We fit people who have lost a hand below the elbow, and many of them can't pay for a commercial powered arm. We want a left below-elbow arm prosthesis with a powered five-digit hand, made to order for each wearer.

1. Fit the stump: the first wearer's is oval, 87 by 77 mm at the socket's mouth, with 70 to 90 mm of usable length.
2. Match the sound hand within 10 mm: 190 mm from wrist to middle fingertip, 85 mm across the palm.
3. Stay under 500 mm overall, and under 150 mm across at the elbow, so that a loose sleeve passes.
4. Weigh no more than 1,200 g.
5. Carry 1.2 kg by a handle, even one that lies on only two fingers.
6. Press with at least 2 N at each straight fingertip, and close within 2 s.
7. Hold a key between the thumb and the side of the index finger, and point with one finger.
8. Take a 50 N push on the open palm.
9. Work for two hours on one charge with all digits squeezing. It must not be possible to charge it while it is worn.
10. Grip and let go without help from the other hand. The sound hand alone must be able to switch it on and take it off.
11. Indoor, dry use is enough.
12. Our workshop must be able to change worn parts without soldering.

We need about 40 a year. Cost matters most: this is a cheap product. We are a small 3D-printing workshop that assembles by hand, and there is no money for moulds.

---

**Where the motors can go**

Pointing and the key grip need digits that move separately. One motor for the whole hand can't do that without clutches. One motor per joint would be 17 motors if the palm is to cup round a handle, and at 60 g each that is 1,020 g before anything else. So I take one motor per digit: five standard hobby servos, cheap and sold everywhere.

A servo body is 40.4 by 20 by 36.7 mm and the palm is 16 mm thick, so they go in the forearm. Five abreast at 20.5 mm pitch are 102 mm wide, and the cone inside is only about 94 mm across where the front row stands. I put three in front and two behind, the rear pair 9 mm higher so that their cords pass over the front pulleys.

**One cord closes a whole digit**

Rods would fix each joint's angle to the next, and a finger would touch a handle at one place. A cord fixes only the sum of the angles, so the finger wraps round what it meets. Each digit gets a closing cord of 0.8 mm braided polyethylene, and an opening cord of nylon braid behind the pins, stretched 5 mm to 10 N. The nylon's stretch takes up the difference in travel between the two.

The ring finger, with its palm hinge, needs the most closing cord, 29.5 mm. A groove of 6 mm radius winds only 28.3 mm in the servo's 270°. At 8 mm radius it winds 37.7 mm, and the rated 0.66 N m gives 660/8 = 82 N.

The straight index is the hardest case for force. The opening cord, at 7.3 N, helps the pulley, so the closing cord has (660 + 7.3 × 7.2)/8 = 89 N. I assume that two thirds get past the bends, which leaves 59.4 N. The opening cord costs 50 N mm at each joint. What remains, against 2 N at the tip:

- Knuckle: 59.4 × 4.2 − 50 = 199 N mm, needs 2 × 88 = 176.
- Middle joint: 59.4 × 3.5 − 50 = 158 N mm, needs 98.
- End joint: 59.4 × 2.8 − 50 = 116 N mm, needs 48.

The tip therefore gives 199/88 = 2.3 N. A 10 mm pulley would drop it to about 1.7 N.

For the handle, two fingers carry 5.9 N each. On the middle of the index's middle segment that is 5.9 × 12.5 = 74 N mm. With that joint bent 90° the cord's arm has grown to 7.7 mm, so about 10 N of cord holds it. If the handle hangs at the far end of a bent first segment, the knuckle needs 5.9 × 39/8.2 = 28 N. The opening cord adds a little to both. The servos have no brake, so the controller squeezes briefly and then holds at half the current.

**Joints, thumb and palm**

Every finger joint is a tongue in a fork on a 3 mm stainless pin, pressed into the fork and free in the tongue. A square shoulder on the tongue's back stops the joint at straight. The ring and little parts of the palm hinge 30° on one diagonal 8 mm pin. The thumb base turns 70° on another, in plastic bushes. Printed heels and noses on these pieces are the end stops.

For the key grip, the thumb's pins are turned 32° so that its pad swings on to a pad on the index's side. I expect about 5.5 N there. The price is that thumb and index can't pinch tip to tip.

I lock the wrist. A turning wrist would twist ten cords, and servos and socket leave no free length for that. The wrist pin has play in the wrist block, so it doesn't seat the palm: four M3 screws draw the palm's feet into pockets of that block. A 50 N push acts 83 mm from those seats: 4,170 N mm. The feet pivot on their chamfered edge, with screw pairs 11.6 and 3.2 mm away, so each far screw sees 11.6 × 4,170/290 = 167 N.

**Where 450 N of cord pull goes**

In a full grip each closing cord pulls about 85 N and each opening cord still about 3 N, 440 N in all. I take 450 N on the bed that holds the servos: roughly 380 N forward and 240 N down. At the controller's limit of 1 N m per servo it is 560 and 350 N. The shell's thin cone shouldn't take that. Two buttresses butt on the shell's front wall: 560 N on 120 mm² is 4.7 MPa. Two tongues, each 12.5 by 9.5 mm, rest in slots of the same wall: 175 N at 7.3 mm on a section modulus of 188 mm³ is about 6.8 MPa. Two rear screws hold the bed's rear and draw the buttresses up to the wall.

**Holding on to the stump**

A harness could hold the arm and pull a control cable, but it is slow to put on. I use a bought roll-on liner whose pin snaps into a shuttle lock. Arm and payload hang on it with at most (1.3 + 1.2) × 9.81 = 25 N, against the lock's 300 N. A button flush in the shell's back frees it. Three electrodes in the socket read the forearm muscles through the liner's conductive patches.

The socket is oval, so that it can't turn on the stump. The 50 N push acts 257 mm ahead of its four screws, 12.9 N m. A brim in the shell's mouth, 32 mm behind the screws, shares that moment.

**Making 40 a year**

There are 37 different printed shapes, and a mould for each never pays at 40 arms a year. All are ABS by filament printing. Loaded pieces such as palm, bed, wrist block and socket are solid. I choose each print direction so that bending runs along the layers where it can: finger segments lie on their backs and the bed stands on its keel. The shell is printed upright, so its layers run across the arm's bending, which is its weak direction. Holes that matter are drilled or reamed. The three hinge pins are turned from 6082-T6 aluminium bar and anodised, and the grip pads are cut from rubber sheet. In stainless steel the pins would weigh 77 g; in aluminium they weigh 27 g. The diagonal one is loaded most: two digits' cords, 88 N each, on the middle of its 63.5 mm span bend it with 56 MPa, and the bar yields at about 250 MPa. The anodising keeps the opening cords from sawing into the wrist pin.

**Power, cords and wires**

A 7.4 V, 3,000 mAh pack lies below the rear servos under a closed roof. At 9 W it lasts at most 22.2/9 = 2.5 h. Five squeezing motors at 1.9 W each take a little more, the regulator adds its loss, and the controller takes no new grip below 7 V, so two hours are tight. It has one plug, which goes either into the arm or into the charger, and it comes out through a hatch with two knurled screws. A 10 A fuse, a rocker switch behind an opening in the wrist's chamfer and a 6 V regulator follow.

The cords run in PTFE tubes through the fixed palm's bends and in short nylon ones in the guides; in the palm's hinged parts and the digits only the closing cords have tubes. Servo leads run to the board on the bed's side, clear of the cords.

**Assembly and repair**

The digits are pinned to their palm pieces, and these to the palm; then the wrist block goes on. The hand is screwed to the shell from outside. The bed is fitted out on the bench and slides in from the elbow. Cords are threaded next, looped round a tenon in each fingertip, tensioned and clamped on the pulleys. Caps follow with hot-melt, which lets go again for a new cord. Socket, battery, hatch and lid come last. For repair, servos, cords, digits, battery and switch come out without soldering; the regulator, the controller board and the power connectors have soldered wires. The battery's socket wears with every charge, so the workshop stocks it ready-wired, as one loom with fuse holder and drive plug that pushes on to the switch's tabs, and spare packs with their plug already on.

**Check against the brief**

The changes asked for in 4 and 9 are still missing from the model below, and it can't be released before both are done.

1. Stump: met for this wearer, 87 by 77 mm inside the liner's mouth and 72 to 94 mm deep. Each new wearer needs the socket reshaped.
2. Hand: met, 193 mm long and 83.5 mm across the palm.
3. Size: met, about 445 mm overall and 134 mm across at the elbow.
4. Mass: probably missed. I estimate 1,100 g, but with every print counted solid it comes to about 1,240 g, and most of the heavy ones are solid. To be weighed. Up to 1,240 − 1,200 = 40 g must come out of the solid prints, bed and palm first, by coring them where they carry little; their strength then has to be worked out again.
5. Payload: to be tested. By calculation the finger drive has force enough.
6. Fingertip force: 2.3 N at the worst finger, on an assumed friction loss; to be tested. Closing: met, 230° at 330°/s is 0.7 s.
7. Key grip: to be tested. Pointing: the drive allows it, as each digit has its own servo. But the electrodes give one muscle signal, and how the wearer picks pointing or the key grip with it has to be worked out.
8. Palm push: to be tested, at the screw inserts first.
9. Charge: two hours are tight, to be tested; the motors take 2 × 9.5 = 19 of the 22.2 Wh, and the regulator's loss has to be worked out against the rest. Heat: missed if the squeeze never eases. At 1.9 W instead of the 0.5 W of holding, the front servos would settle 20 × 1.9/0.5 = 76 K over the room, and above 55 °C the controller takes no new grip. The buyer has yet to say whether holding at half the current counts as squeezing; if it doesn't, the servos need cooling that the model lacks. Charging while worn: missed. The arm has no charging socket and the pack's one plug must leave it first, but with the hatch off a charger could reach the pack in its bay. In place of its lead, the pack must carry a plug of another kind, fixed where the bay covers it, so that a charger fits only once the pack is out of the arm. Room for the mating socket has to be worked out.
10. One-handed use: the controls are placed for it; muscle control to be tested on the wearer.
11. Dry use: met. Nothing is sealed.
12. Repair without soldering: met for the parts that wear, with the battery's socket changed as a ready-wired loom; not for the regulator or the controller board. Once 9 is settled, the stocked looms and packs need its new socket and plug.

Cost isn't worked out yet. Two weak spots remain. While they hold at half the current, the front servos may settle some 20 K over the room, so the hottest carries a thermistor. Cords creep, and the spare servo travel of at least 40°, or 5.6 mm of cord, is there for that.

design.py (build123d, millimetres) builds the pieces and their assembly, and ends with product, the parts list, where each made piece names the folder of its shop programs. Its other words: bodies: what moves as one, the first standing still; joins: how the copies of a body hold; joints: a tree, each at 0 in the pose drawn; stops: copies that meet at the end of a range; couples: gears, screws, belts and cables; cables: drawn only; order: each copy with the way it comes from, and how far; show: about six seconds of the product at work; stands: false if it is held, hung or bolted down; mounted: what a wall, door or bench holds; carries: the load of its use; yearly: how many are made in a year; spec: the ratings, loads, sizes and flows of such a product; drives: what moves each axis; tools: tool points with their payload. Part 1 of 4:

FILE: design.py
"""A left below-elbow prosthesis. Five servos in the forearm close and open five digits by cords.

The arm's own frame: origin on the wrist pin, X toward the fingers, Y toward the thumb, Z out of the palm.
"""
import functools
import math
from typing import NamedTuple

from build123d import *


# ---------------------------------------------------------------- pose
ARM_HEIGHT = 110.9
ARM_ROLL = 15
ARM = Pos(0, 0, ARM_HEIGHT) * Rot(90 - ARM_ROLL, 0, 0) * Rot(0, 0, 180)

# ---------------------------------------------------------------- fits and fasteners
GAP = 0.3  # between printed faces that move
SLIP = 0.15  # a side, between printed faces that locate
TIGHT = 0.06  # over all, where a bush, knurl or contact is pushed in
LEAD_IN, NOSE = 0.5, 0.8  # chamfer at a mouth; radius on a tongue or tenon that goes in
M2_CLEAR, M3_CLEAR = 2.4, 3.4
M2_HEAD, M3_HEAD = 4.5, 6.7  # countersunk heads, ISO 10642
M2_INSERT, M3_INSERT = (3, 4), (4, 5)  # heat-set inserts: hole, length
SMALL_PILOT, LARGE_PILOT = 1.8, 2.3  # for tapping screws 2.2 and 2.9
SMALL_CLEAR, LARGE_CLEAR = 2.5, 3.2


# ---------------------------------------------------------------- digits
class Digit(NamedTuple):
    knuckle: tuple  # middle of the first pin
    fan: float  # from X toward the thumb
    twist: float  # about its own length; it keeps the outer fingers apart as the palm cups
    lengths: tuple  # pin to pin, the last to the tip
    width: float
    height: float
    tongue: float  # width of its tongues
    backs: tuple  # the opening cord runs this far behind each pin
    arms: tuple  # the closing cord's holes in front of them; the joint with the largest arm over back closes first
    pin: int  # length of its pins
    cap: float  # length of the tip cap
    curl: float = 0  # the end joint as drawn
    cant: float = 0  # the tip leans sideways


DIGITS = {
    "Thumb": Digit((50.5, 58), 62, 32, (34, 33), 20, 18, 8, (4.6, 6.4), (6, 3.8), 18, 20, curl=18, cant=-12),
    "Index": Digit((91, 39), 8, 0, (39, 25, 24), 16, 14, 6.6, (4.6,) * 3, (4.2, 3.5, 2.8), 14, 12),
    "Middle": Digit((96, 13), 4.5, 0, (44, 26, 27), 17, 15, 7, (5.1,) * 3, (4.7, 3.9, 3), 14, 15),
    "Ring": Digit((96, -13), 9.5, 17, (36, 21, 22), 16, 14, 6.6, (4, 4.6, 4.6), (4.2, 3.5, 2.8), 14, 12),
    "Little": Digit((91, -31), -7, 36, (32, 20, 24), 14, 13.6, 6, (3.8, 4.4, 4.4), (4, 3.4, 2.8), 12, 13, cant=18),
}
FINGER_RANGES, THUMB_RANGES = (90, 90, 80), (60, 80)
PALM_RANGE, THUMB_ROOT_RANGE = 30, 70
STOP_PLAY = 0.05  # between the faces that stop a joint at straight
STOP_HUB = 5.2  # the thumb's first tongue is cut back to this radius, for the stop in its fork
FULLNESS = 0.4  # corner radius of a digit's section over its height
WAIST = 0.8  # a segment is this much narrower at its ends
EDGE_BREAK = 0.9  # a slot opens at 45 degrees from this far under the skin
PIN_D, PIN_TIGHT, PIN_FREE = 3, 2.97, 3.2  # knurled pin, its reamed seat in the fork, its bore in the tongue
KNURL_L, KNURL_TEETH = 2.5, 16  # in the cheek that the pin enters last
CORD_D, CORD_HOLE, PALM_CHANNEL, CORD_SLIT = 0.8, 2, 2.1, 1.7
CORD_GIVE = 1.5  # stretch of a closing cord and its liners in a grip
TUBE_BORE, TUBE_D = 1, 1.6  # cord liners: short nylon ones are glued in, 0.2 a side under their printed holes; the palm's long, bent PTFE ones slide in with 0.25
TUBE_STOP = (1.2, 1.2)  # shoulder behind these, at the palm's heel: bore, length
BELL_R = 3  # a liner's end lies on this radius as its joint bends
OPEN_STRETCH, OPEN_RATE = 5, 2  # an opening cord is one length of nylon braid, stretched so far in the open hand, at so many N a mm
TENON = (6.5, 6.6, 5.4)  # carries the tip cap: long, wide, high
KNOT_ROOM = (2.6, 9.8, 4)  # round the tenon's root: deep, wide, corner
PAD_T, PAD_SUNK, PAD_CORNER = 1, 0.5, 3  # rubber grip pads
FINGER_PAD, THUMB_PAD = (8, 8), (14, 10)
THUMB_FACET = (3.5, 22)  # the flat on the thumb's tip: where it begins on the cap, its slope
KEY_PAD_X, KEY_PAD_T = 12.5, 2  # the pad on the index's side that the thumb pinches against: from its middle joint, thick

# ---------------------------------------------------------------- palm
PALM_T = 16
PALM_EDGE = 0.6
HINGE_D, HINGE_FREE, HINGE_PLAY = 8, 8.2, 0.05  # the three hinge pins
HINGE_HEAD = (10.5, 3.5)
HINGE_SEAT = 4  # a pin's end in the far wall
DRILL_POINT = 0.3  # its length over the drill's diameter
CLIP_GROOVE, CLIP_T = (6, 0.8), 0.7  # DIN 6799 size 6
CLIP_TILT = 10  # the wrist pin's clip goes on between the palm's heel and the chamfer
COLLAR = 2.4  # wrist pin beyond its groove
LUG_R, THUMB_LUG_R, WINDOW = 7.5, 6.5, 5.5  # round the diagonal and the thumb's pin; from a pin to the moving part's body
CLEAR, THUMB_CLEAR = LUG_R + GAP, THUMB_LUG_R + GAP  # from these pins to the palm's wall
STOP_HEEL, STOP_RIB, STOP_SUNK = 6.5, 8, 1  # the stop at flat: a heel begins this far from its pin, and bears on a rib so wide; both are rooted so deep
DIAGONAL = Pos(24, -27.5) * Rot(0, 0, 41)  # x along the pin of the ring and little palm segments
EAR, EAR_OUT, SLOT_END, SLOT_CORNER = 6.5, 8.5, 63.5, 3.2
LITTLE_LUGS, RING_LUGS = ((0.3, 6), (23.3, 30.3)), ((30.6, 36.6), (53, 59.5))
THUMB_ROOT = Pos(23, 33) * Rot(0, 0, 5)  # x along the thumb's pin
HEEL, NOTCH_END = 15, 38
THUMB_LUGS = ((0.3, 5.5), (25, 33.5))
THUMB_BASE, THUMB_FACE = [(0.3, 9), (6.5, 23)], 17  # its corners toward the wrist, from the pin; its face beside the thumb
BUSH, BUSH_SHOULDER = (10, 4), 8.4  # plastic sleeve in each lug of the thumb base, shut in by a shoulder of this bore
PALM_HEEL_X, WRIST_FLOOR = 8, -8.2
PALM_LUGS, BLOCK_LUGS, BLOCK_LUG_R = (17, 24), (10.5, 16.8), 7.5  # from the middle
BLOCK_EYE = 8.5  # free round the wrist pin, so that the screws seat the palm
PALM_FOOT, FOOT_SIDE = -13.4, 25.5  # the palm's lugs run on into the wrist block, to this x and y
PALM_SCREWS = [(side * (PALM_LUGS[0] + FOOT_SIDE) / 2, z) for side in (-1, 1) for z in (-4.2, 4.2)]
LITTLE_EDGE, INDEX_EDGE = -37, 46.5
MIDDLE_BLOCK = (77, 3.5)  # its rear corner
FINGER_SLOT, FINGER_SLOT_R = (79, 22.5, 27.5), 2.4
NECK_RIB = [(57, 19.5), (69.5, 17.8), (83.3, 5.8), (82.3, 21.8), (78.3, 21.8), (78.3, 33), (66, 33), (57, 24)]  # backs that neck, under the cover's roof
RING_NOTCH = (74, -5.5)
PARTING, PARTING_GAP = (68, -23), 2.6  # the bend between ring and little segments
LANE = 3.2  # cords side by side at the wrist
CORD_Z, CHANNEL_BEND = 4.6, 10
HEEL_MOUTH_Z, HEEL_SPOT, HEEL_BEND_X = 5.6, 0.6, 14  # a closing cord's slanted hole in the heel: its height, the depth of its spot face, and where the cord bends, inside its liner
BACK_Z, THUMB_BACK_Z = 6.1, 5.4  # an opening cord has a longer arm at a hinge of the palm, so that this waits for the digit's first joint
BACK_R, BACK_TOP = 280, (48, 4, 8.5)  # dome of the back covers: radius; place and height of its crown
COVER_SEAT, COVER_BORE, COVER_CORNER, COVER_WALL = 2.4, 4.8, 1.2, 2
PALM_HOLLOW = [(11, 14.5), (11, -7.5), (17, -7.5)], [(84.5, 4), (82, 36.5), (61, 36.5)]  # in its cover: the corners at the wrist and at the knuckles
COVER_SCREWS = {"Palm": [(12.5, -11.5), (17, 19.5), (72, 41.3)], "Ring": [(61, -12), (73, -16.5)], "Little": [(43, -31), (62, -33.2)], "Thumb": [(28.5, 44), (33, 50)]}

# ---------------------------------------------------------------- wrist block and shell
WRIST_X, WRIST_R, WRIST_SLOPE = -12, 44.3, 0.4  # the crease; the chamfer's rise
MOUTH = (31, 18)  # half axes of the oval round the wrist lugs
OPENING = (21, 13.5, 5.5)  # oval: wide, high, radius
BULKHEAD_X, BULKHEAD_T, WALL = -17, 2.4, 1.8  # the front wall and its rim; the cone, three beads thick
SWITCH_X, SWITCH_PAD = -14.5, (12.5, 23)  # the front wall steps forward under the switch: half width, lower edge
WRIST_SCREWS = [(side * y, z) for side in (-1, 1) for y, z in ((24, -20), (19, 12))]  # driven from the hand's side, in the mouth and on the back
WRIST_BOSS, HEAD_ROOM = (7.8, 5.2), 6.2  # round their inserts, behind the front wall; round a cap screw's head
CORD_WINDOW = 30  # in front wall and wrist block
WRIST_KEY = 6
CONE_END = (-180, 61.4)
FLARE = [(-192, 63.5), (-205, 66.2), (-213, 67.2), (-220, 66.8)]
ELBOW_X = FLARE[-1][0]
CONE_SLOPE = (CONE_END[1] - WRIST_R) / (WRIST_X - CONE_END[0])
MEAN_R = 54  # for widths along the shell
SEAM, LEDGE, LEDGE_T = 0.2, 3.5, 2
LINE_W, LINE_DEPTH = 1.2, 0.7
# Places on the shell: x, and degrees from the palm's side toward the thumb.
LID = [(-20.5, -13), (-21, 5), (-29, 19), (-43, 28.5), (-47, 35), (-98, 37), (-136, 39), (-172, 42), (-190, 29), (-200, 15), (-200, -15), (-195, -23), (-186, -32), (-175, -42),
       (-160, -55), (-147, -54), (-118, -46), (-106, -52), (-97, -54), (-92, -41), (-79, -46), (-67, -53), (-37, -44), (-25, -35)]
LONG_LINE, LONG_LINE_W = [(-32, 35.5), (-47, 35), (-98, 37), (-136, 39), (-162, 41.2)], 2.6
LINES = [
    [(-20, -66), (-30, -59), (-36, -47)],
    [(-164, -54.5), (-181, -49), (-205, -41)],
    [(-200.5, -18), (-216, -17)], [(-200.5, 17), (-216, 17)],
    [(-175, 43), (-187, 46), (-203, 53)],
    [(-84, 38), (-95, 51), (-102, 63), (-138, 59), (-144, 65), (-160, 68)],
    [(-88, 50), (-95, 67)],
]
LID_SCREWS = [(-55, 29), (-140, 33.5), (-33, -33), (-150, -49)]
HATCH = [(-72, -24), (-72, 24), (-83, 38), (-160, 38), (-176, 26), (-176, -26), (-160, -38), (-83, -38)]  # on the back
HATCH_SCREWS, KNURLED_HEAD = [(-79, 180), (-169.5, 180)], (12, 2.5)  # the battery comes out by hand to be charged
BOSS_D, HATCH_BOSS_D, BOSS_H, HATCH_SEAT = 7, 8, 6.5, 0.2
SOCKET_SCREW_X, SOCKET_SCREW_ANGLES, SOCKET_PAD_R = -187, (55.5, -55.5, 124.5, -124.5), 58.5
HOLDER_X, HOLDER_L, HOLDER_Z, HOLDER_Y = -173, 7.8, -48.5, 14.5  # pockets for battery socket and fuse holder
HOLDER_FLANGE = 2.1  # the clamp's boss stands as far out: seven of the shell's layers
HOLDER_BACK = HOLDER_X - HOLDER_L - HOLDER_FLANGE
HOLDER_CLAMP, HOLDER_SCREW_Y = (19.4, 8, 4), 0.7  # the bar over both flanges
WIRE_CLIP_AT = (-60, -72)  # it keeps the two supply wires off the pulleys
WIRE_CLIP, WIRE_ROOM, WIRE_SLIT = (5, 8, 4.4), (4.4, 2.6), 1.3
VENT = (18, 1.8)  # slots on the back: under and beside the front servos, beside the socket, and over the controller's buzzer
VENTS = [(x, 180 + k * step) for x, step, n in ((-48, 8, 7), (-202, 6, 7)) for k in range(-n, n + 1)] + [(-119, -116 + 5 * k) for k in range(-2, 3)]

# ---------------------------------------------------------------- socket
SOCKET_FLOOR, SOCKET_WALL, BRIM = -150, 2.1, (64.8, 1.2)  # the brim closes the shell and bears in its mouth: radius, thickness
WEB_T, WEB_RIB = 8, 2.4  # round each screw; the rib from there back to the brim
CUP_R, CUP_SLOPE, CUP_CORNER, CUP_END = 35.7, 0.106, 21, -256  # outside: mean radius at the floor, its growth, the rounding there; how far it runs before it is trimmed
OVAL = 0.06  # this much wider and flatter than round, so that it can't turn on the stump
TRIM = Pos(-239, 0, 0) * Rot(0, 15, 0)  # its rim: short in front of the elbow, long behind it
LINER_T, LINER_PAST, UMBRELLA = 2, 2, 6  # roll-on liner: wall, length past the rim, its tapped end
LOCK, LOCK_PILOT, LOCK_SCREW_Y, LOCK_ANGLE = (30, 9), 10, 10, 120  # shuttle lock; its button is on the back
LOCK_PIN, LOCK_GROOVE, LOCK_THREAD = 6, 3.6, 5
LATCH, LATCH_Z, LATCH_TRAVEL, LATCH_END = (10, 1.8), 4, 1.5, 16
BUTTON, BUTTON_ROD = (10, 4), 4
ELECTRODES = [(-178, 0), (-196, 0), (-180, 90)]  # two over the flexors, one for reference
ELECTRODE, ELECTRODE_SUNK = (11, 2, 8), 1.1  # dome across and high, stud; its seat in the cup's wall
ELECTRODE_SEAT = 1.2  # its flat boss stands this far out of the cup
NUT_CAP = (8.4, 6.5)

# ---------------------------------------------------------------- servos and bed
SERVO_L, SERVO_W, SERVO_EARS, SERVO_EAR_T = 40.4, 20, 54.5, 2.5  # standard servo
SERVO_HOLES = (49.5, 10)
SERVO_UP, SERVO_DOWN, SERVO_AXIS = 10, 26.7, 10.1
SERVO_BOSS, SPLINE_D, SPLINE_H, SPLINE_TEETH = (13, 1.6), 5.9, 3.8, 25
SERVO_LEAD_Z, SERVO_BOOT = 4 - SERVO_DOWN, (3, 6, 4)  # the lead and its strain relief
LEAD_SLOT = (8.5, 4.4)  # boot and lead slide down this, straight, as their servo goes in
SERVO_RATED, SERVO_PEAK = 0.66, 1.0  # N m: a third of its stall torque, with which the controller grips; the most that it lets through
HORN_D, HORN_T, HORN_TOP, ANCHOR_R = 20, 3, 16.6, 5
PULLEY_R, OPEN_R, CLOSE_Z, OPEN_Z = 8, 7.2, 18.3, 21  # the pulley's two grooves, to the cords' middles; the opening cord travels less
PULLEY_TOP, FLANGE, ANCHOR_ANGLE = 22.6, 1.4, 72
NOTCH_W, NOTCH_R, NOTCH_ANGLE = 1.6, 6.4, 45  # where each cord climbs to its screw
CLAMP, CLAMP_OFF, CLAMP_ANGLE = (0.9, 0.35), 1.5, 24  # a washer flattens the cord into this groove, which has 0.6 of its section
WASHER_T = 0.3
KEEPER_R, KEEPER_Z, KEEPER_FOOT = 12.3, 12.2, 3  # the cage round a pulley: outside, underside, its foot on the servo's ear
KEEPER_BARS = {0: 14, 90: 56, 180: 14, 270: 56}  # degrees: where they stand, how wide they are
FRONT_ROW, FRONT_Z, FRONT_PITCH = -56, -3.5, 20.5
REAR_ROW, REAR_Z, REAR_PITCH = -111, 5.5, 29


class Servo(NamedTuple):
    row: float
    y: float
    z: float
    facing: int  # 1: shaft toward the wrist
    hand: int  # side on which the closing cord leaves
    lane: int  # its cords' place at the wrist
    guide: tuple  # closing and opening cord in the front guide: y


SERVOS = {
    "Thumb": Servo(FRONT_ROW, FRONT_PITCH, FRONT_Z, -1, 1, 2, (11.5, 15)),
    "Index": Servo(REAR_ROW, REAR_PITCH / 2, REAR_Z, -1, 1, 1, (8.5, 4.5)),
    "Middle": Servo(FRONT_ROW, 0, FRONT_Z, 1, 1, 0, (4, -4)),
    "Ring": Servo(REAR_ROW, -REAR_PITCH / 2, REAR_Z, -1, -1, -1, (-8.5, -4.5)),
    "Little": Servo(FRONT_ROW, -FRONT_PITCH, FRONT_Z, -1, -1, -2, (-11.5, -15)),
}
POCKET, POST = SERVO_L / 2 + 0.3, 8  # half a row's pocket; the walls that the ears lie on
BED_FRONT, BED_REAR = FRONT_ROW + POCKET + POST, REAR_ROW - POCKET - POST
BED_STEP = (FRONT_ROW + REAR_ROW) / 2
BED_FOOT, BED_FLOOR, BED_HALF, BED_KEEL = -34, 3, 33.2, 22
BED_RAIL = 2.4  # side walls that carry the cords' pull past the front servos
BED_TONGUE, BED_TONGUE_T, TONGUE_ROOT = (4.5, 17), 9.5, 2  # two, from the middle; they bear the cords' downward pull, 240 N in a full grip and 350 at the servos' limit
BAY_TOP, BAY_HALF, PANEL_T, PANEL_TOP = -24.5, 25.6, 2, 18
BED_SCREW, BED_SEAT_X = (47, 13), -134.3  # y and z of the two screws into the shell; the face that they draw the lugs on
BED_LUG_T, BED_LUG_ROOT = 9, 21  # the lugs hold the bed's rear, and draw its buttresses up to the shell's front wall
BUTTRESS_W, BUTTRESS_FOOT, BUTTRESS_TOP = 8, -14, 4  # one on each front corner; they bear the cords' forward pull where the wrist block backs that wall
CROSS_WAY = (-82.5, -17.5)  # cable way across the bed: x, z
GUIDE_T, GUIDE_HALF, GUIDE_HIGH, GUIDE_SCREW = 5, 18, 22, (10.25, -9)  # front guide
BAR_X, BAR_Z, BAR_HALF, BAR_HOLES, BAR_POST = BED_STEP - 3.5, (20, 30), 22, (17, 7.5), 8  # middle guide

# ---------------------------------------------------------------- electrics
STANDOFF, PCB_T = 3, 1.6
BOARD_Y = BAY_HALF + PANEL_T + STANDOFF
BOARD, BOARD_CORNER, BOARD_AT = (48, 38), 2, (-108.5, -10)
BOARD_HOLES = [(x, y) for x in (-20.5, 20.5) for y in (-15.5, 1.5)]
HEADER_PITCH, HEADER_Y, PIN_PITCH = 9, 13, 2.54
HEADER_ORDER = ("Ring", "Index", "Middle", "Thumb", "Little")
TERMINAL_AT, SIGNAL_AT, SENSE_AT, THERMISTOR_AT = (16, -6.8), (-19.5, -7), (14.8, 2.4), (-2.8, -13.5)  # on the board
PLUG, CORE_D = (7.8, 14, 2.54), 1.3  # servo plug, one core of its lead
REGULATOR, REGULATOR_AT, REGULATOR_HOLES, REGULATOR_PADS = (44, 20), (-108, 7), [(-19, 0), (19, 0)], 6
AMPLIFIER, AMPLIFIER_AT, AMPLIFIER_HOLES = (25, 25), (-108, -17.5), [(-4, -9.5), (-4, 9.5)]
BATTERY, BATTERY_X = (62, 47, 17), -115.5
BATTERY_PAD = (40, 28, 5)
XT30, FUSE_HOLDER = (10.2, 5.2), (14, 6.4)
DRIVE_SOCKET_AT, POCKET_WALL = (11.5, 33), 1.8  # on the middle guide, under the lid: y, z
THERMISTOR = (8, 4, 1.5)
SWITCH_Z, SWITCH_RIM, SWITCH_CUT, SWITCH_DEPTH, SWITCH_TAB = 32, (21, 15, 2), (19.2, 13), 12.5, 7.5  # rocker switch 21 x 15

BELOW, ABOVE = (Align.CENTER, Align.CENTER, Align.MAX), (Align.CENTER, Align.CENTER, Align.MIN)
ALONG_X, ALONG_Y = Rot(0, 90, 0), Rot(-90, 0, 0)  # turn a piece's z that way


# ================================================================ helpers
def at(frame, x=0, y=0, z=0):
    """A point of a frame, in the frame that this lies in."""
    return (frame * Pos(x, y, z)).position


def way(frame, x, y, z):
    return at(frame, x, y, z) - frame.position


def flat(frame, x, y):
    point = at(frame, x, y)
    return point.X, point.Y


def outline(points):
    """A sketch inside these corners, whichever way round they run."""
    area = sum(a[0] * b[1] - a[1] * b[0] for a, b in zip(points, [*points[1:], points[0]]))
    with BuildSketch() as sketch:
        Polygon(*(points if area > 0 else points[::-1]), align=None)
    return sketch.sketch


def block(x, y, z):
    """A box between two values on each axis."""
    return Solid.make_box(*(abs(b - a) for a, b in (x, y, z)), Plane((min(x), min(y), min(z))))


def bore(diameter, depth, lead=0.0, over=0.5):
    """A hole from z = 0 downward, with a chamfer at its mouth, which is clear this far above."""
    r = diameter / 2
    mouth = [(0, over), (r + lead, over), (r + lead, 0), (r, -lead)] if lead else [(0, 0), (r, 0)]
    return Solid.revolve(Face(Wire.make_polygon([(x, 0, z) for x, z in [*mouth, (r, -depth), (0, -depth)]])), 360, Axis.Z)


def drilled(diameter, depth, lead):
    """A blind hole from z = 0 downward, with the drill's point below its full depth."""
    r = diameter / 2
    side = [(0, 0), (r + lead, 0), (r, -lead), (r, -depth), (0, -depth - DRILL_POINT * diameter)]
    return Solid.revolve(Face(Wire.make_polygon([(x, 0, z) for x, z in side])), 360, Axis.Z)


def through_bore(diameter, length, lead):
    """A hole from z = 0 up to length, chamfered at both mouths."""
    r = diameter / 2
    side = [(0, 0), (r + lead, 0), (r, lead), (r, length - lead), (r + lead, length), (0, length)]
    return Solid.revolve(Face(Wire.make_polygon([(x, 0, z) for x, z in side])), 360, Axis.Z)


def stations(points, radius):
    """Places and headings along a run of straights whose corners are rounded."""
    points = [Vector(p) for p in points]
    legs = [b - a for a, b in zip(points, points[1:])]
    need = [0, *(radius * math.tan(math.radians(a.get_angle(b)) / 2) for a, b in zip(legs, legs[1:])), 0]
    fits = [min(1, 0.98 * leg.length / max(need[k] + need[k + 1], 1e-9)) for k, leg in enumerate(legs)]
    out = [(points[0], legs[0].normalized())]
    for k in range(1, len(legs)):
        back = need[k] * min(fits[k - 1], fits[k])
        if back > 0.02:
            before, after = legs[k - 1].normalized(), legs[k].normalized()
            out += [(points[k] - before * back, before), (points[k] + after * back, after)]
    return [*out, (points[-1], legs[-1].normalized())]


def cord_way(points):
    """A cord's curved way through a piece."""
    run = stations(points, CHANNEL_BEND)
    return Wire([Edge.make_tangent_arc(a, heading, b) if k % 2 else Edge.make_line(a, b) for k, ((a, heading), (b, _)) in enumerate(zip(run, run[1:]))])


def swept(path, outside, inside=0):
    """A rod or tube along a path."""
    start = Plane(path @ 0, z_dir=path % 0)
    rod = Solid.sweep(Face(Wire.make_circle(outside / 2, start)), path)
    return rod - swept(path, inside) if inside else rod


def bell():
    """Rounds the upper lip of a cord hole that runs along +x from the origin, through 45 degrees."""
    r, reach = CORD_HOLE / 2, BELL_R * math.sin(math.radians(45))
    with BuildPart() as part:
        with BuildSketch(Plane.XZ):
            Rectangle(reach, r + BELL_R - reach, align=(Align.MIN, Align.MIN))
            with Locations((reach, r + BELL_R)):
                Circle(BELL_R, mode=Mode.SUBTRACT)
        extrude(amount=r - 0.1, both=True)
    return part.part


# ================================================================ digits
def shoulder(digit):
    """From a pin to the faces that stand on each side of its joint."""
    return digit.height / 2 + 0.1 + GAP


def segment_frames(name):
    """Each segment's place: origin on its first pin, x along it, z the way it closes."""
    digit = DIGITS[name]
    frames = [Pos(*digit.knuckle) * Rot(0, 0, digit.fan) * Rot(digit.twist, 0, 0)]
    for length in digit.lengths[:-1]:
        frames.append(frames[-1] * Pos(length, 0, 0))
    return [*frames[:-1], frames[-1] * Rot(0, -digit.curl, 0)]


def finger_body(digit, start, end):
    """The skin of a segment, a little fuller in its middle."""
    with BuildPart() as body:
        for x, less in ((start, WAIST), ((start + end) / 2, 0), (end, WAIST)):
            with BuildSketch(Plane.YZ.offset(x)):
                RectangleRounded(digit.width - less, digit.height, FULLNESS * digit.height)
        loft()
    return body.part


def tongue(digit, side, joint=0):
    """A tongue round a pin at the origin, rooted on that side. Its square back stops the joint at straight; the cords run in its slit."""
    r, root, core, arm = digit.height / 2, shoulder(digit), digit.backs[joint] - 0.5, digit.arms[joint]
    with BuildPart() as part:
        with BuildSketch(Plane.XZ):
            Circle(r)
            with Locations((side * root / 2, 0)):
                Rectangle(root, 2 * r)
            with Locations((-side * (root - STOP_PLAY) / 2, -r / 2 - 1)):
                Rectangle(root - STOP_PLAY, r - 2)
        extrude(amount=digit.tongue / 2, both=True)
        fillet(part.edges().filter_by(Plane.XZ).filter_by(lambda edge: side * edge.center().X < 0), NOSE)
        with BuildSketch(Plane.XZ):
            Rectangle(2 * root, 2 * r + 2)
            Circle(core, mode=Mode.SUBTRACT)
            with Locations((side * root / 2, -core)):
                Rectangle(root, core + arm - CORD_HOLE / 2, align=(Align.CENTER, Align.MIN), mode=Mode.SUBTRACT)
            with Locations((0, arm - 0.15)):
                Rectangle(2 * root, r - arm, align=(Align.CENTER, Align.MIN))
        extrude(amount=CORD_SLIT / 2, both=True, mode=Mode.SUBTRACT)
        with Locations(Pos(0, -digit.tongue / 2, 0) * ALONG_Y):
            add(through_bore(PIN_FREE, digit.tongue, 0.3), mode=Mode.SUBTRACT)
    return part.part


def slot_mouths(digit, width):
    """What breaks the edges of a slot of this width through a joint at the origin."""
    half, start, rise = width / 2, digit.height / 2 - EDGE_BREAK, 2 * EDGE_BREAK
    mouths = [outline([(-half, up * start), (half, up * start), (half + rise, up * (start + rise)), (-half - rise, up * (start + rise))]) for up in (1, -1)]
    return [extrude(Plane.YZ * mouth, amount=shoulder(digit), both=True, mode=Mode.PRIVATE) for mouth in mouths]


def fork_cut(digit, side):
    """What makes a fork of a segment's end on that side of a pin at the origin: round cheeks, slot and pin seats."""
    root = shoulder(digit)
    with BuildPart() as cut:
        with BuildSketch(Plane.XZ):
            with Locations((side * root, 0)):
                Rectangle(2 * root, 3 * root)
            Circle(root - GAP, mode=Mode.SUBTRACT)
        extrude(amount=digit.width, both=True)
        Box(2 * root, digit.tongue + 2 * GAP, 3 * root)
        add(slot_mouths(digit, digit.tongue + 2 * GAP))
        Cylinder(PIN_TIGHT / 2, 2 * digit.width, rotation=(90, 0, 0))
        for face in (-1, 1):
            with Locations(Pos(0, face * (digit.pin / 2 + 0.3), 0) * Rot(-90 * face, 0, 0)):
                Cone(PIN_D / 2 - 0.3, PIN_D / 2 + 3.7, 2.2, align=ABOVE)  # lead-in
    return cut.part


def closing_hole(digit, joint):
    """Its two mouths in the segment that begins at that joint."""
    root, length = shoulder(digit), digit.lengths[joint]
    if joint + 1 == len(digit.arms):
        return Vector(root, 0, digit.arms[joint]), Vector(length - digit.cap, 0, (TENON[2] + CORD_HOLE) / 2 + 0.2)
    return Vector(root, 0, digit.arms[joint]), Vector(length - root, 0, digit.arms[joint + 1])


def opening_hole(digit, joint):
    """Its two mouths in that segment."""
    rear, front = closing_hole(digit, joint)
    return Vector(rear.X, 0, -digit.backs[joint]), Vector(front.X, 0, -digit.backs[min(joint + 1, len(digit.backs) - 1)])


def cord_holes(digit, joint):
    """Through the segment that begins at that joint."""
    holes = []
    for rear, front in (closing_hole(digit, joint), opening_hole(digit, joint)):
        along = (front - rear).normalized()
        holes.append(Solid.make_cylinder(CORD_HOLE / 2, (front - rear).length + 2, Plane(rear - along * 0.6 * (along.Z != 0), z_dir=along)))
    rear, front = closing_hole(digit, joint)
    return [*holes, Pos(rear) * bell()] + [Pos(front) * Rot(0, 0, 180) * bell()] * (joint + 1 < len(digit.arms))


def knuckle_bell(name):
    digit = DIGITS[name]
    return segment_frames(name)[0] * Pos(-shoulder(digit), 0, digit.arms[0]) * Rot(0, 0, 180) * bell()


def proximal(name):
    """Forked at both ends."""
    digit = DIGITS[name]
    length, root = digit.lengths[0], shoulder(digit)
    with BuildPart() as part:
        add(finger_body(digit, -root, length + root))
        add(fork_cut(digit, -1), mode=Mode.SUBTRACT)
        with Locations((length, 0, 0)):
            add(fork_cut(digit, 1), mode=Mode.SUBTRACT)
        add(cord_holes(digit, 0), mode=Mode.SUBTRACT)
    return part.part


def middle(name):
    """A tongue behind, a fork in front."""
    digit = DIGITS[name]
    length, root = digit.lengths[1], shoulder(digit)
    with BuildPart() as part:
        add(finger_body(digit, root, length + root))
        with Locations((length, 0, 0)):
            add(fork_cut(digit, 1), mode=Mode.SUBTRACT)
        add(cord_holes(digit, 1), mode=Mode.SUBTRACT)
        add(tongue(digit, 1, 1))
    return part.part


def cap_seat(digit):
    """Where the cap sits on the last segment."""
    return Pos(digit.lengths[-1] - digit.cap, 0, 0) * Rot(0, 0, digit.cant)


def distal(name):
    """A tongue behind, a tenon for the cap in front. Each cord ends in a loop tied round the tenon's root, which no pull draws through its hole."""
    digit = DIGITS[name]
    joint = len(digit.arms) - 1
    with BuildPart() as part:
        for place in (Pos(shoulder(digit), 0, 0), cap_seat(digit)):
            with BuildSketch(Plane(place * Location(Plane.YZ))):
                RectangleRounded(digit.width - WAIST, digit.height, FULLNESS * digit.height)
        loft(ruled=True)
        with Locations(cap_seat(digit) * Pos(TENON[0] / 2, 0, 0)):
            Box(*TENON)
        fillet(part.faces().sort_by(Axis.X)[-1].edges(), NOSE)
        add(cord_holes(digit, joint), mode=Mode.SUBTRACT)
        add(tongue(digit, 1, joint))
    return part.part


def pad_size(name):
    return THUMB_PAD if name == "Thumb" else FINGER_PAD


def pad_place(name):
    """Under the middle of the grip pad, on its cap."""
    digit = DIGITS[name]
    if name == "Thumb":
        return Pos(THUMB_FACET[0], 0, digit.height / 2) * Rot(0, THUMB_FACET[1], 0) * Pos(THUMB_PAD[0] / 2 + 1, 0, -PAD_SUNK)
    return Pos(digit.cap - 0.22 * digit.height - FINGER_PAD[0] / 2, 0, digit.height / 2 - PAD_SUNK)


KEY_PAD = Pos(KEY_PAD_X, DIGITS["Index"].width / 2 - PAD_SUNK - 0.2, 0) * ALONG_Y


def pad_pocket(size):
    return pad([side + 0.4 for side in size], PAD_CORNER + 0.2)


def cap(name):
    digit = DIGITS[name]
    with BuildPart() as part:
        with BuildSketch(Plane.YZ):
            RectangleRounded(digit.width - WAIST, digit.height, FULLNESS * digit.height)
        extrude(amount=digit.cap)
        fillet(part.faces().sort_by(Axis.X)[-1].edges(), FULLNESS * digit.height - 0.1)
        with BuildSketch(Plane.YZ):
            Rectangle(TENON[1] + 0.2, TENON[2] + 0.2)
        extrude(amount=TENON[0] + 0.5, mode=Mode.SUBTRACT)
        with BuildSketch(Plane.YZ):
            RectangleRounded(KNOT_ROOM[1], 2 * digit.backs[-1] + CORD_SLIT, KNOT_ROOM[2])
        extrude(amount=KNOT_ROOM[0], mode=Mode.SUBTRACT)
        if name == "Thumb":
            split(bisect_by=Plane(pad_place(name)).offset(PAD_SUNK), keep=Keep.BOTTOM)
        add(pad_place(name) * pad_pocket(pad_size(name)), mode=Mode.SUBTRACT)
    return part.part


def pad(size, corner=PAD_CORNER, thick=PAD_T):
    with BuildPart() as part:
        with BuildSketch():
            RectangleRounded(*size, corner)
        extrude(amount=thick)
    return part.part


def make_thumb_proximal():
    """A block in its rear fork meets the shoulder on the thumb base's tongue, and stops the first joint at the end of its range."""
    thumb = DIGITS["Thumb"]
    root = shoulder(thumb)
    with BuildPart() as part:
        add(proximal("Thumb"))
        with BuildSketch(Plane.XZ):
            add(outline([(0, 0), (root, 0), (root, root * math.tan(math.radians(90 - THUMB_RANGES[0])))]))
            Circle(STOP_HUB + GAP, mode=Mode.SUBTRACT)
        extrude(amount=thumb.tongue / 2 + GAP, both=True)
        add(cord_holes(thumb, 0), mode=Mode.SUBTRACT)
    return part.part


def make_thumb_distal():
    return distal("Thumb")


def make_index_proximal():
    return proximal("Index")


def make_index_middle():
    with BuildPart() as part:
        add(middle("Index"))
        add(KEY_PAD * pad_pocket(FINGER_PAD), mode=Mode.SUBTRACT)
    return part.part


def make_index_distal():
    return distal("Index")


def make_middle_proximal():
    return proximal("Middle")


def make_middle_middle():
    return middle("Middle")


def make_middle_distal():
    return distal("Middle")


def make_ring_proximal():
    return proximal("Ring")


def make_ring_middle():
    return middle("Ring")


def make_ring_distal():
    return distal("Ring")


def make_little_proximal():
    return proximal("Little")


def make_little_middle():
    return middle("Little")


def make_little_distal():
    return distal("Little")


def make_thumb_cap():
    return cap("Thumb")


def make_finger_cap():
    """For index and ring finger."""
    return cap("Index")


def make_middle_cap():
    return cap("Middle")


def make_little_cap():
    return cap("Little")


def make_thumb_pad():
    return pad(THUMB_PAD)


def make_finger_pad():
    return pad(FINGER_PAD)


def make_key_pad():
    return pad(FINGER_PAD, thick=KEY_PAD_T)


# ================================================================ palm
def knuckle_face(name, y):
    """The corner of a finger's knuckle block at that y."""
    digit = DIGITS[name]
    fan = math.radians(digit.fan)
    return digit.knuckle[0] - (shoulder(digit) + (y - digit.knuckle[1]) * math.sin(fan)) / math.cos(fan), y


def cord_height(name, side):
    return CORD_Z if side > 0 else -(HINGES[name].back if name in HINGES else CORD_Z)


def guide_hole(name, side):
    """Where a cord passes the front guide: y, z."""
    servo = SERVOS[name]
    return servo.guide[side < 0], GUIDE_HIGH if servo.row == REAR_ROW else servo.z + (CLOSE_Z if side > 0 else OPEN_Z)


def heel_entry(name):
    """A closing cord comes down from the front guide clear of the wrist pin, and runs straight on into its liner: its mouth in the heel, and its first corner."""
    guide = Vector(BED_FRONT + GUIDE_T, *guide_hole(name, 1))
    share = (PALM_HEEL_X - guide.X) / (HEEL_BEND_X - guide.X)
    corner = Vector(HEEL_BEND_X, SERVOS[name].lane * LANE, guide.Z + (HEEL_MOUTH_Z - guide.Z) / share)
    return guide + (corner - guide) * share, corner


def tube_stop(name, side):
    """The outer face of a liner's shoulder, z along its cord."""
    if side < 0:
        return Pos(PALM_HEEL_X, SERVOS[name].lane * LANE, cord_height(name, side)) * ALONG_X
    mouth, corner = heel_entry(name)
    return Location(Plane(mouth, z_dir=corner - mouth)) * Pos(0, 0, HEEL_SPOT)


def cord_route(name, side):
    """A cord's corners from the wrist to its digit's first joint; side 1 closes, -1 opens."""
    digit, y, z = DIGITS[name], SERVOS[name].lane * LANE, cord_height(name, side)
    corners = {
        "Thumb": [(38, 20.5), flat(THUMB_ROOT, 21, 3)] if side > 0 else [(11, y), (33, 18), flat(THUMB_ROOT, 14.5, 5)],
        "Index": [(13, y)] * (side < 0) + [(42, 17), (64, 26.6)],
        "Middle": [(15, y)] * (side < 0) + [(42, 12.5), (70.5, 25.5)],
        "Ring": [(41, 7.5)] if side > 0 else [(17, y), (41, 7.5), (65, -6)],
        "Little": [(20, y), (53, -29)] + [(69, -29)] * (side > 0),
    }[name]
    first, root = segment_frames(name)[0], shoulder(digit)
    run_in, offset = {"Thumb": 2.5, "Middle": 6}.get(name, 8), digit.arms[0] if side > 0 else -digit.backs[0]
    entry = [at(tube_stop(name, side), z=TUBE_STOP[1])] + [heel_entry(name)[1]] * (side > 0)
    return [*entry, *((*corner, z) for corner in corners), at(first, -root - run_in, 0, offset), at(first, 1 - root, 0, offset)]


def channels(*names, diameter=CORD_HOLE):
    return [swept(cord_way(cord_route(name, side)), diameter) for name in names for side in (1, -1)]


class Hinge(NamedTuple):
    frame: Location  # x along its pin
    side: int  # on which the moving part lies
    lugs: tuple
    clear: float  # to the palm's wall
    travel: float
    back: float  # the opening cord's arm


HINGES = {"Thumb": Hinge(THUMB_ROOT, 1, THUMB_LUGS, THUMB_CLEAR, THUMB_ROOT_RANGE, THUMB_BACK_Z),
          "Ring": Hinge(DIAGONAL, -1, RING_LUGS, CLEAR, PALM_RANGE, BACK_Z), "Little": Hinge(DIAGONAL, -1, LITTLE_LUGS, CLEAR, PALM_RANGE, BACK_Z)}
TUBE_STOPS = [tube_stop(name, side) for name in SERVOS for side in (1, -1)]


def past_pin(name, place):
    """How far a place lies from the pin of that digit's hinged part, toward the part."""
    return HINGES[name].side * at(HINGES[name].frame.inverse(), *place).Y


def lined_way(name, side=1, hinged=False):
    """The stretch of a cord's way that lies in the palm, or in the digit's hinged part of it."""
    path = cord_way(cord_route(name, side))
    start, end = 0, 1 - 1.2 / path.length
    if name in HINGES:
        across = [past_pin(name, path @ (k / 200)) for k in range(201)]
        start, end = (sum(y < WINDOW + 0.4 for y in across) / 200, end) if hinged else (0, (sum(y < -HINGES[name].clear for y in across) - 1) / 200)
    return path.trim(start, end)


def slab(points, rounds=()):
    """rounds: those of its corners that have a radius."""
    with BuildPart() as part:
        with BuildSketch() as plan:
            add(outline(points))
            for corner, radius in rounds:
                fillet(plan.vertices().sort_by_distance(corner)[0], radius)
        extrude(amount=PALM_T / 2, both=True)
        chamfer(part.edges().filter_by(Plane.XY), PALM_EDGE)
    return part.part


def lug(hinge, length, hole):
    """Round a hinge pin along x. The flat of its nose comes to lie on the palm's wall at the end of the hinge's range, and stops it there."""
    top, radius, turn = PALM_T / 2, hinge.clear - GAP, math.radians(hinge.travel)
    foot = (-hinge.clear * math.cos(turn), hinge.clear * math.sin(turn))
    nose = [(2 - radius, 0), foot, (foot[0] + (top - foot[1]) * math.tan(turn), top)]
    with BuildPart() as part:
        with BuildSketch(Plane.YZ):
            Circle(radius)
            add(outline([(hinge.side * y, z) for y, z in [*nose, (WINDOW + 2, top), (WINDOW + 2, -top), (1 - radius, -top), (1 - radius, -1)]]))
        extrude(amount=length)
        chamfer(part.edges().filter_by(Plane.YZ), NOSE / 2)
        with Locations(ALONG_X):
            add(through_bore(hole, length, 0.3), mode=Mode.SUBTRACT)
    return part.part


def lugs(name, hole):
    hinge = HINGES[name]
    return [hinge.frame * Pos(start, 0, 0) * lug(hinge, end - start, hole) for start, end in hinge.lugs]


def beside_pin(hinge, start, end, near, far):
    """A rectangle along a hinge pin; near and far count toward the moving part."""
    return [flat(hinge.frame, x, hinge.side * y) for x, y in ((start, near), (end, near), (end, far), (start, far))]


def stop_heel(name):
    """Ties a hinged part's lugs together behind the pin, flush with the covers. At flat it bears on the palm's rib, 12 from the pin."""
    hinge = HINGES[name]
    return under_dome(beside_pin(hinge, hinge.lugs[0][0], hinge.lugs[1][1], STOP_PLAY - hinge.clear, STOP_HEEL), sunk=STOP_SUNK)


def stop_rib(first, last):
    """On the palm's back, under the cover's roof."""
    hinge = HINGES[first]
    return under_dome(beside_pin(hinge, hinge.lugs[0][0], HINGES[last].lugs[1][1], -hinge.clear, -hinge.clear - STOP_RIB), COVER_WALL + SLIP, sunk=STOP_SUNK)


def cover_pilots(name):
    return [Pos(x, y, -PALM_T / 2) * Rot(180, 0, 0) * bore(SMALL_PILOT, 8, 0.3) for x, y in COVER_SCREWS[name]]


def heel_corners():
    """The last lies in line with the wrist lug's outer face."""
    foot = (PALM_LUGS[1] - flat(THUMB_ROOT, -HEEL, 0)[1]) / way(THUMB_ROOT, 0, 1, 0).Y
    return [flat(THUMB_ROOT, 0, 7.7), flat(THUMB_ROOT, -HEEL, 6.7), flat(THUMB_ROOT, -HEEL, foot)]


def ear_corners():
    return [flat(DIAGONAL, -EAR, 11), flat(DIAGONAL, -EAR, 1.5 - EAR_OUT), flat(DIAGONAL, 1.5 - EAR, -EAR_OUT), flat(DIAGONAL, 0, -EAR_OUT)]


PALM_SEATS = [Pos(PALM_FOOT, y, z) * Rot(0, -90, 0) for y, z in PALM_SCREWS]


def make_palm():
    """Carries the index and middle knuckles, both hinge pins and ten cord channels. Its wrist lugs end in feet, which four screws draw into the wrist block."""
    inner, outer = PALM_LUGS
    foot = [(WRIST_FLOOR, outer), (WRIST_FLOOR - 1.5, FOOT_SIDE), (PALM_FOOT + LEAD_IN, FOOT_SIDE), (PALM_FOOT, FOOT_SIDE - LEAD_IN), (PALM_FOOT, inner + LEAD_IN), (PALM_FOOT + LEAD_IN, inner), (PALM_HEEL_X, inner)]
    floor, left, right = FINGER_SLOT
    with BuildPart() as palm:
        add(slab([
            *ear_corners(), flat(DIAGONAL, 0, CLEAR), flat(DIAGONAL, SLOT_END, CLEAR), flat(DIAGONAL, SLOT_END, -CLEAR - 1), MIDDLE_BLOCK,
            knuckle_face("Middle", MIDDLE_BLOCK[1]), knuckle_face("Middle", left), (floor, left), (floor, right), knuckle_face("Index", right + 1), knuckle_face("Index", INDEX_EDGE),
            flat(THUMB_ROOT, NOTCH_END, 8), flat(THUMB_ROOT, NOTCH_END, -THUMB_CLEAR), flat(THUMB_ROOT, 0, -THUMB_CLEAR), *heel_corners(),
            *foot, *[(x, -y) for x, y in foot[::-1]]],
            rounds=[(flat(DIAGONAL, SLOT_END, CLEAR), SLOT_CORNER), ((floor, left), FINGER_SLOT_R), ((floor, right), FINGER_SLOT_R)]))
        add([stop_rib("Little", "Ring"), stop_rib("Thumb", "Thumb"), under_dome(NECK_RIB, COVER_WALL + GAP, sunk=STOP_SUNK)])
        add(channels(*DIGITS, diameter=PALM_CHANNEL), mode=Mode.SUBTRACT)
        with Locations(*TUBE_STOPS):
            Cylinder(TUBE_STOP[0] / 2, TUBE_STOP[1] + 0.5, align=ABOVE, mode=Mode.SUBTRACT)
        with Locations(*[tube_stop(name, 1) for name in SERVOS]):  # spot faces
            Cylinder(PALM_CHANNEL / 2, 3 * HEEL_SPOT, align=BELOW, mode=Mode.SUBTRACT)
        with Locations(*PALM_SEATS):
            add(bore(M3_INSERT[0], M3_INSERT[1] + 2, 0.2), mode=Mode.SUBTRACT)
        with Locations(THUMB_ROOT * Pos(-HEEL - HINGE_HEAD[1], 0, 0) * ALONG_X):  # the thumb pin's head passes the foot
            Cylinder(HINGE_HEAD[0] / 2 + GAP, 30, align=BELOW, mode=Mode.SUBTRACT)
        for name in ("Index", "Middle"):
            add(knuckle_bell(name), mode=Mode.SUBTRACT)
            with Locations(segment_frames(name)[0]):
                add(tongue(DIGITS[name], -1))
        for side in (-1, 1):
            with Locations(Pos(0, side * inner, 0) * Rot(-90 * side, 0, 0)):
                add(through_bore(HINGE_D, outer - inner, LEAD_IN), mode=Mode.SUBTRACT)
        for frame, wall, far in ((DIAGONAL, EAR, SLOT_END), (THUMB_ROOT, HEEL, NOTCH_END)):
            with Locations(frame * Pos(-wall, 0, 0) * ALONG_X):
                add(through_bore(HINGE_D, wall, LEAD_IN), mode=Mode.SUBTRACT)
            with Locations(frame * Pos(far, 0, 0) * Rot(0, -90, 0)):
                add(drilled(HINGE_D, HINGE_SEAT + LEAD_IN, LEAD_IN), mode=Mode.SUBTRACT)
        add(cover_pilots("Palm"), mode=Mode.SUBTRACT)
    return palm.part


def segment_outline(name, edge, room=0):
    """A ring or little palm segment, up to that far from the diagonal pin. The ring's cover leaves more room, to swing past its neighbour."""
    x, y = PARTING
    half = PARTING_GAP / 2
    if name == "Ring":
        start, end = RING_LUGS[0][0], RING_LUGS[1][1]
        return [flat(DIAGONAL, start, -edge), *[flat(DIAGONAL, start, -13)] * (not room), (x + 0.3 + room, y + half + room), knuckle_face(name, y + half + 0.5 + room), knuckle_face(name, RING_NOTCH[1]), RING_NOTCH,
                *[flat(DIAGONAL, end, -7)] * (not room), flat(DIAGONAL, end, -edge)]
    start, end = LITTLE_LUGS[0][0], LITTLE_LUGS[1][1]
    corner = flat(DIAGONAL, start, 0)
    return [flat(DIAGONAL, start, -edge), (corner[0] + (corner[1] - LITTLE_EDGE) * math.tan(math.radians(DIAGONAL.orientation.Z)), LITTLE_EDGE), knuckle_face(name, LITTLE_EDGE),
            knuckle_face(name, y - half + 0.5), (x - 0.3, y - half), flat(DIAGONAL, end, -15), flat(DIAGONAL, end, -edge)]


def palm_segment(name):
    with BuildPart() as part:
        add(slab(segment_outline(name, WINDOW)))
        add([*lugs(name, HINGE_FREE), stop_heel(name)])
        add([*channels(name), knuckle_bell(name)], mode=Mode.SUBTRACT)
        with Locations(segment_frames(name)[0]):
            add(tongue(DIGITS[name], -1))
        add(cover_pilots(name), mode=Mode.SUBTRACT)
    return part.part


def make_ring_palm():
    return palm_segment("Ring")


def make_little_palm():
    return palm_segment("Little")


def thumb_outline(edge):
    """The thumb base, up to that far from its pin. Its long side is square to the thumb."""
    thumb, start, end = DIGITS["Thumb"], THUMB_LUGS[0][0], THUMB_LUGS[1][1]
    face = THUMB_ROOT.inverse() * Pos(*thumb.knuckle) * Rot(0, 0, thumb.fan) * Pos(-shoulder(thumb), 0, 0)
    foot = (end - face.position.X) / way(face, 0, 1, 0).X
    return [flat(THUMB_ROOT, *corner) for corner in [(start, edge), *THUMB_BASE, flat(face, 0, THUMB_FACE), flat(face, 0, foot), (end, edge)]]


BUSH_SEATS = [THUMB_ROOT * Pos(THUMB_LUGS[0][0], 0, 0) * Rot(0, -90, 0), THUMB_ROOT * Pos(THUMB_LUGS[1][1], 0, 0) * ALONG_X]  # on the lugs' outer faces


def make_thumb_base():
    thumb = DIGITS["Thumb"]
    with BuildPart() as base:
        add(slab(thumb_outline(WINDOW)))
        with Locations(segment_frames("Thumb")[0]):
            add(tongue(thumb, -1))
            add(slot_mouths(thumb, CORD_SLIT), mode=Mode.SUBTRACT)
        with BuildSketch(Plane(segment_frames("Thumb")[0] * Location(Plane.XZ))):  # leaves the shoulder that stops the first joint
            with Locations((0, -GAP)):
                Rectangle(thumb.height, thumb.height, align=(Align.MIN, Align.MIN))
            Circle(STOP_HUB, mode=Mode.SUBTRACT)
        extrude(amount=thumb.tongue / 2 + GAP, both=True, mode=Mode.SUBTRACT)
        Box(200, 200, PALM_T, mode=Mode.INTERSECT)  # the tongue stays flush
        add([*lugs("Thumb", BUSH_SHOULDER), stop_heel("Thumb")])
        with Locations(*BUSH_SEATS):
            add(drilled(*BUSH, 0.3), mode=Mode.SUBTRACT)
        add([*channels("Thumb"), knuckle_bell("Thumb")], mode=Mode.SUBTRACT)
        add(cover_pilots("Thumb"), mode=Mode.SUBTRACT)
    return base.part


def under_dome(points, inset=0, sunk=0):
    """All between the palm's back and the dome, inside these corners."""
    x, y, crown = BACK_TOP
    with BuildPart() as part:
        with BuildSketch(Plane.XY.offset(sunk - PALM_T / 2)) as plan:
            add(outline(points))
            fillet(plan.vertices(), COVER_CORNER)
        extrude(amount=-sunk - crown - 1)
        with Locations(Pos(x, y, BACK_R - PALM_T / 2 - crown) * Rot(0, 90, 0) * Rot(0, 0, 180)):
            Sphere(BACK_R - inset, mode=Mode.INTERSECT)
    return part.part

def back_cover(name, points, hollow=None):
    """A piece of the one dome that covers the back of the hand; it carries no load."""
    crown = BACK_TOP[2]
    with BuildPart() as cover:
        add(under_dome(points))
        if hollow:
            add(under_dome(hollow, COVER_WALL), mode=Mode.SUBTRACT)
        with Locations(*[Pos(*place, -PALM_T / 2 - COVER_SEAT) for place in COVER_SCREWS[name]]):
            Cylinder(COVER_BORE / 2, crown, align=BELOW, mode=Mode.SUBTRACT)
            Cylinder(SMALL_CLEAR / 2, 2 * crown, mode=Mode.SUBTRACT)
    return cover.part


def make_palm_cover():
    """Its roof lies over the palm's ribs, and leaves room for the heels."""
    end, thumb_end, (at_wrist, at_knuckles) = RING_LUGS[1][1] + GAP, THUMB_LUGS[1][1] + 1, PALM_HOLLOW
    edge, thumb_edge, past = CLEAR + SLIP, -THUMB_CLEAR - SLIP, CLEAR + STOP_RIB + GAP
    return back_cover("Palm", [
        (PALM_HEEL_X, -PALM_LUGS[0]), *ear_corners(), flat(DIAGONAL, 0, edge), flat(DIAGONAL, end, edge), flat(DIAGONAL, end, -20),
        (knuckle_face("Middle", MIDDLE_BLOCK[1])[0], RING_NOTCH[1] + 1.5), knuckle_face("Middle", FINGER_SLOT[1]), knuckle_face("Index", FINGER_SLOT[2] + 1),
        knuckle_face("Index", INDEX_EDGE), flat(THUMB_ROOT, NOTCH_END, 8), flat(THUMB_ROOT, thumb_end, 7.7), flat(THUMB_ROOT, thumb_end, thumb_edge), flat(THUMB_ROOT, 0, thumb_edge), *heel_corners()],
        [*at_wrist, flat(DIAGONAL, 7, past), flat(DIAGONAL, -GAP, past), flat(DIAGONAL, -GAP, 4), flat(DIAGONAL, SLOT_END, 4), *at_knuckles, flat(THUMB_ROOT, -GAP, 0), flat(THUMB_ROOT, -GAP, -18.5)])


def make_ring_cover():
    return back_cover("Ring", segment_outline("Ring", STOP_HEEL + SLIP, room=1))


def make_little_cover():
    return back_cover("Little", segment_outline("Little", STOP_HEEL + SLIP))


def make_thumb_cover():
    return back_cover("Thumb", thumb_outline(STOP_HEEL + SLIP))


# From under the head: where the groove begins, and the pin's end.
HINGE_PINS = {"Diagonal": (EAR + RING_LUGS[1][1] + GAP, EAR + SLOT_END + HINGE_SEAT), "Thumb": (HEEL + THUMB_LUGS[1][1] + GAP, HEEL + NOTCH_END + HINGE_SEAT),
              "Wrist": (2 * PALM_LUGS[1] + GAP, 2 * PALM_LUGS[1] + GAP + CLIP_GROOVE[1] + COLLAR)}


def hinge_pin_profile(name):
    """Radius and z from the tip back to the head's top, without the groove."""
    r, head, end = (HINGE_D - HINGE_PLAY) / 2, HINGE_HEAD[0] / 2, HINGE_PINS[name][1]
    return [(r - LEAD_IN, end), (r, end - LEAD_IN), (r, 0), (head - 0.3, 0), (head, -0.3), (head, 0.8 - HINGE_HEAD[1]), (head - 0.8, -HINGE_HEAD[1])]


def hinge_pin(name):
    side = hinge_pin_profile(name)
    with BuildPart() as pin:
        revolve(Plane.XZ * outline([(0, side[0][1]), *side, (0, side[-1][1])]), Axis.Z)
        with BuildSketch(Plane.XY.offset(HINGE_PINS[name][0])):
            Circle(HINGE_D)
            Circle(CLIP_GROOVE[0] / 2, mode=Mode.SUBTRACT)
        extrude(amount=CLIP_GROOVE[1], mode=Mode.SUBTRACT)
    return pin.part


def make_diagonal_pin():
    return hinge_pin("Diagonal")


def make_thumb_pin():
    return hinge_pin("Thumb")


def make_wrist_pin():
    return hinge_pin("Wrist")


# ================================================================ wrist block and shell
def cone_radius(x):
    return WRIST_R + CONE_SLOPE * (WRIST_X - x)


def on_shell(x, angle):
    """A place on the cone, z out of it and x toward the wrist."""
    return Rot(-angle, 0, 0) * Pos(x, 0, cone_radius(x)) * Rot(0, math.degrees(math.atan(CONE_SLOPE)), 0)


@functools.cache
def forearm(inset):
    """The forearm's solid skin, less this much all round."""
    with BuildPart() as skin:
        with BuildSketch():
            with BuildLine():
                start = (CONE_END[0], CONE_END[1] - inset)
                flare = Spline(start, *[(x, r - inset) for x, r in FLARE], tangents=[(-1, CONE_SLOPE), (-1, -0.16)])
                Polyline(flare @ 1, (ELBOW_X, 0), (WRIST_X, 0), (WRIST_X, WRIST_R - inset), start)
            make_face()
        revolve(axis=Axis.X)
    return skin.part


def beside(points, distance, closed):
    """A line on the shell moved this far to its left, with mitred corners."""
    line = [Vector(x, math.radians(angle) * MEAN_R) for x, angle in points]
    legs = [(b - a).normalized() for a, b in zip(line, [*line[1:], line[0]])]
    pairs = zip([legs[-1], *legs], legs) if closed else zip([legs[0], *legs[:-1]], [*legs[:-1], legs[-2]])
    moved = [p + Vector(-a.Y - b.Y, a.X + b.X) * (distance / (1 + a.dot(b))) for p, (a, b) in zip(line, pairs)]
    return [(p.X, math.degrees(p.Y / MEAN_R)) for p in moved]


def wedge(points, grow=0.0):
    """All that lies under and over an outline on the shell, along its radii."""
    points = beside(points, -grow, True)
    return Solid.make_loft([Wire.make_polygon([(x, z * math.tan(math.radians(angle)), z) for x, angle in points]) for z in (12, 72)], ruled=True)


def hatch_wedge(grow):
    return Rot(180, 0, 0) * wedge(HATCH, grow)


def groove(points, width=LINE_W):
    return wedge(beside(points, -width / 2, False) + beside(points, width / 2, False)[::-1]) - forearm(LINE_DEPTH)


def countersinks(places, clear, head):
    sink = head / 2 - clear / 2
    return [place * Pos(0, 0, -0.15) * bore(clear, WALL + 3, sink, over=3) for place in places]


def socket_screw_places():
    """On the flare, square to the axis."""
    return [Rot(-angle, 0, 0) * Pos(SOCKET_SCREW_X, 0, cone_radius(SOCKET_SCREW_X)) for angle in SOCKET_SCREW_ANGLES]


def lid_bosses():
    """Each reaches out to the nearest ledge."""
    out = []
    for (x, angle), toward in zip(LID_SCREWS + HATCH_SCREWS, [90 * math.copysign(1, angle) for _, angle in LID_SCREWS] + [0, 180]):
        with BuildPart() as boss:
            with BuildSketch(Plane(on_shell(x, angle) * Pos(0, 0, -WALL + 0.8) * Rot(0, 0, toward))):
                with Locations((2.5, 0)):
                    SlotCenterToCenter(5, BOSS_D if (x, angle) in LID_SCREWS else HATCH_BOSS_D)
            extrude(amount=-BOSS_H - 0.8)
        out.append(boss.part)
    return out


WRIST_SEATS = [Pos(BULKHEAD_X, y, z) * ALONG_X for y, z in WRIST_SCREWS]
LOCK_FRAME = Rot(-LOCK_ANGLE, 0, 0) * Location(Plane((SOCKET_FLOOR, 0, 0), x_dir=(0, 0, 1), z_dir=(1, 0, 0)))  # x toward its button
BUTTON_FRAME = LOCK_FRAME * Pos(LATCH_END, 0, LATCH_Z) * ALONG_X
BUTTON_TOP = round(cone_radius(SOCKET_FLOOR + LATCH_Z) - LATCH_END)  # flush with the shell
HOLDER_SEAT = Pos(HOLDER_BACK, HOLDER_SCREW_Y, HOLDER_Z) * Rot(0, -90, 0)
CLIP_FRAME = on_shell(*WIRE_CLIP_AT) * Pos(0, 0, -WALL - 0.2 - WIRE_ROOM[1] / 2)  # the middle of the wire clip's eye


def wire_clip():
    long, wide, high = WIRE_CLIP
    with BuildPart() as clip:
        with BuildSketch(Plane.YZ):
            with Locations((0, WIRE_ROOM[1] / 2 + 1)):
                RectangleRounded(wide, high + 0.8, 0.8, align=(Align.CENTER, Align.MAX))
            SlotOverall(*WIRE_ROOM, mode=Mode.SUBTRACT)
            Rectangle(WIRE_SLIT, high, align=(Align.CENTER, Align.MAX), mode=Mode.SUBTRACT)
        extrude(amount=long / 2, both=True)
    return clip.part
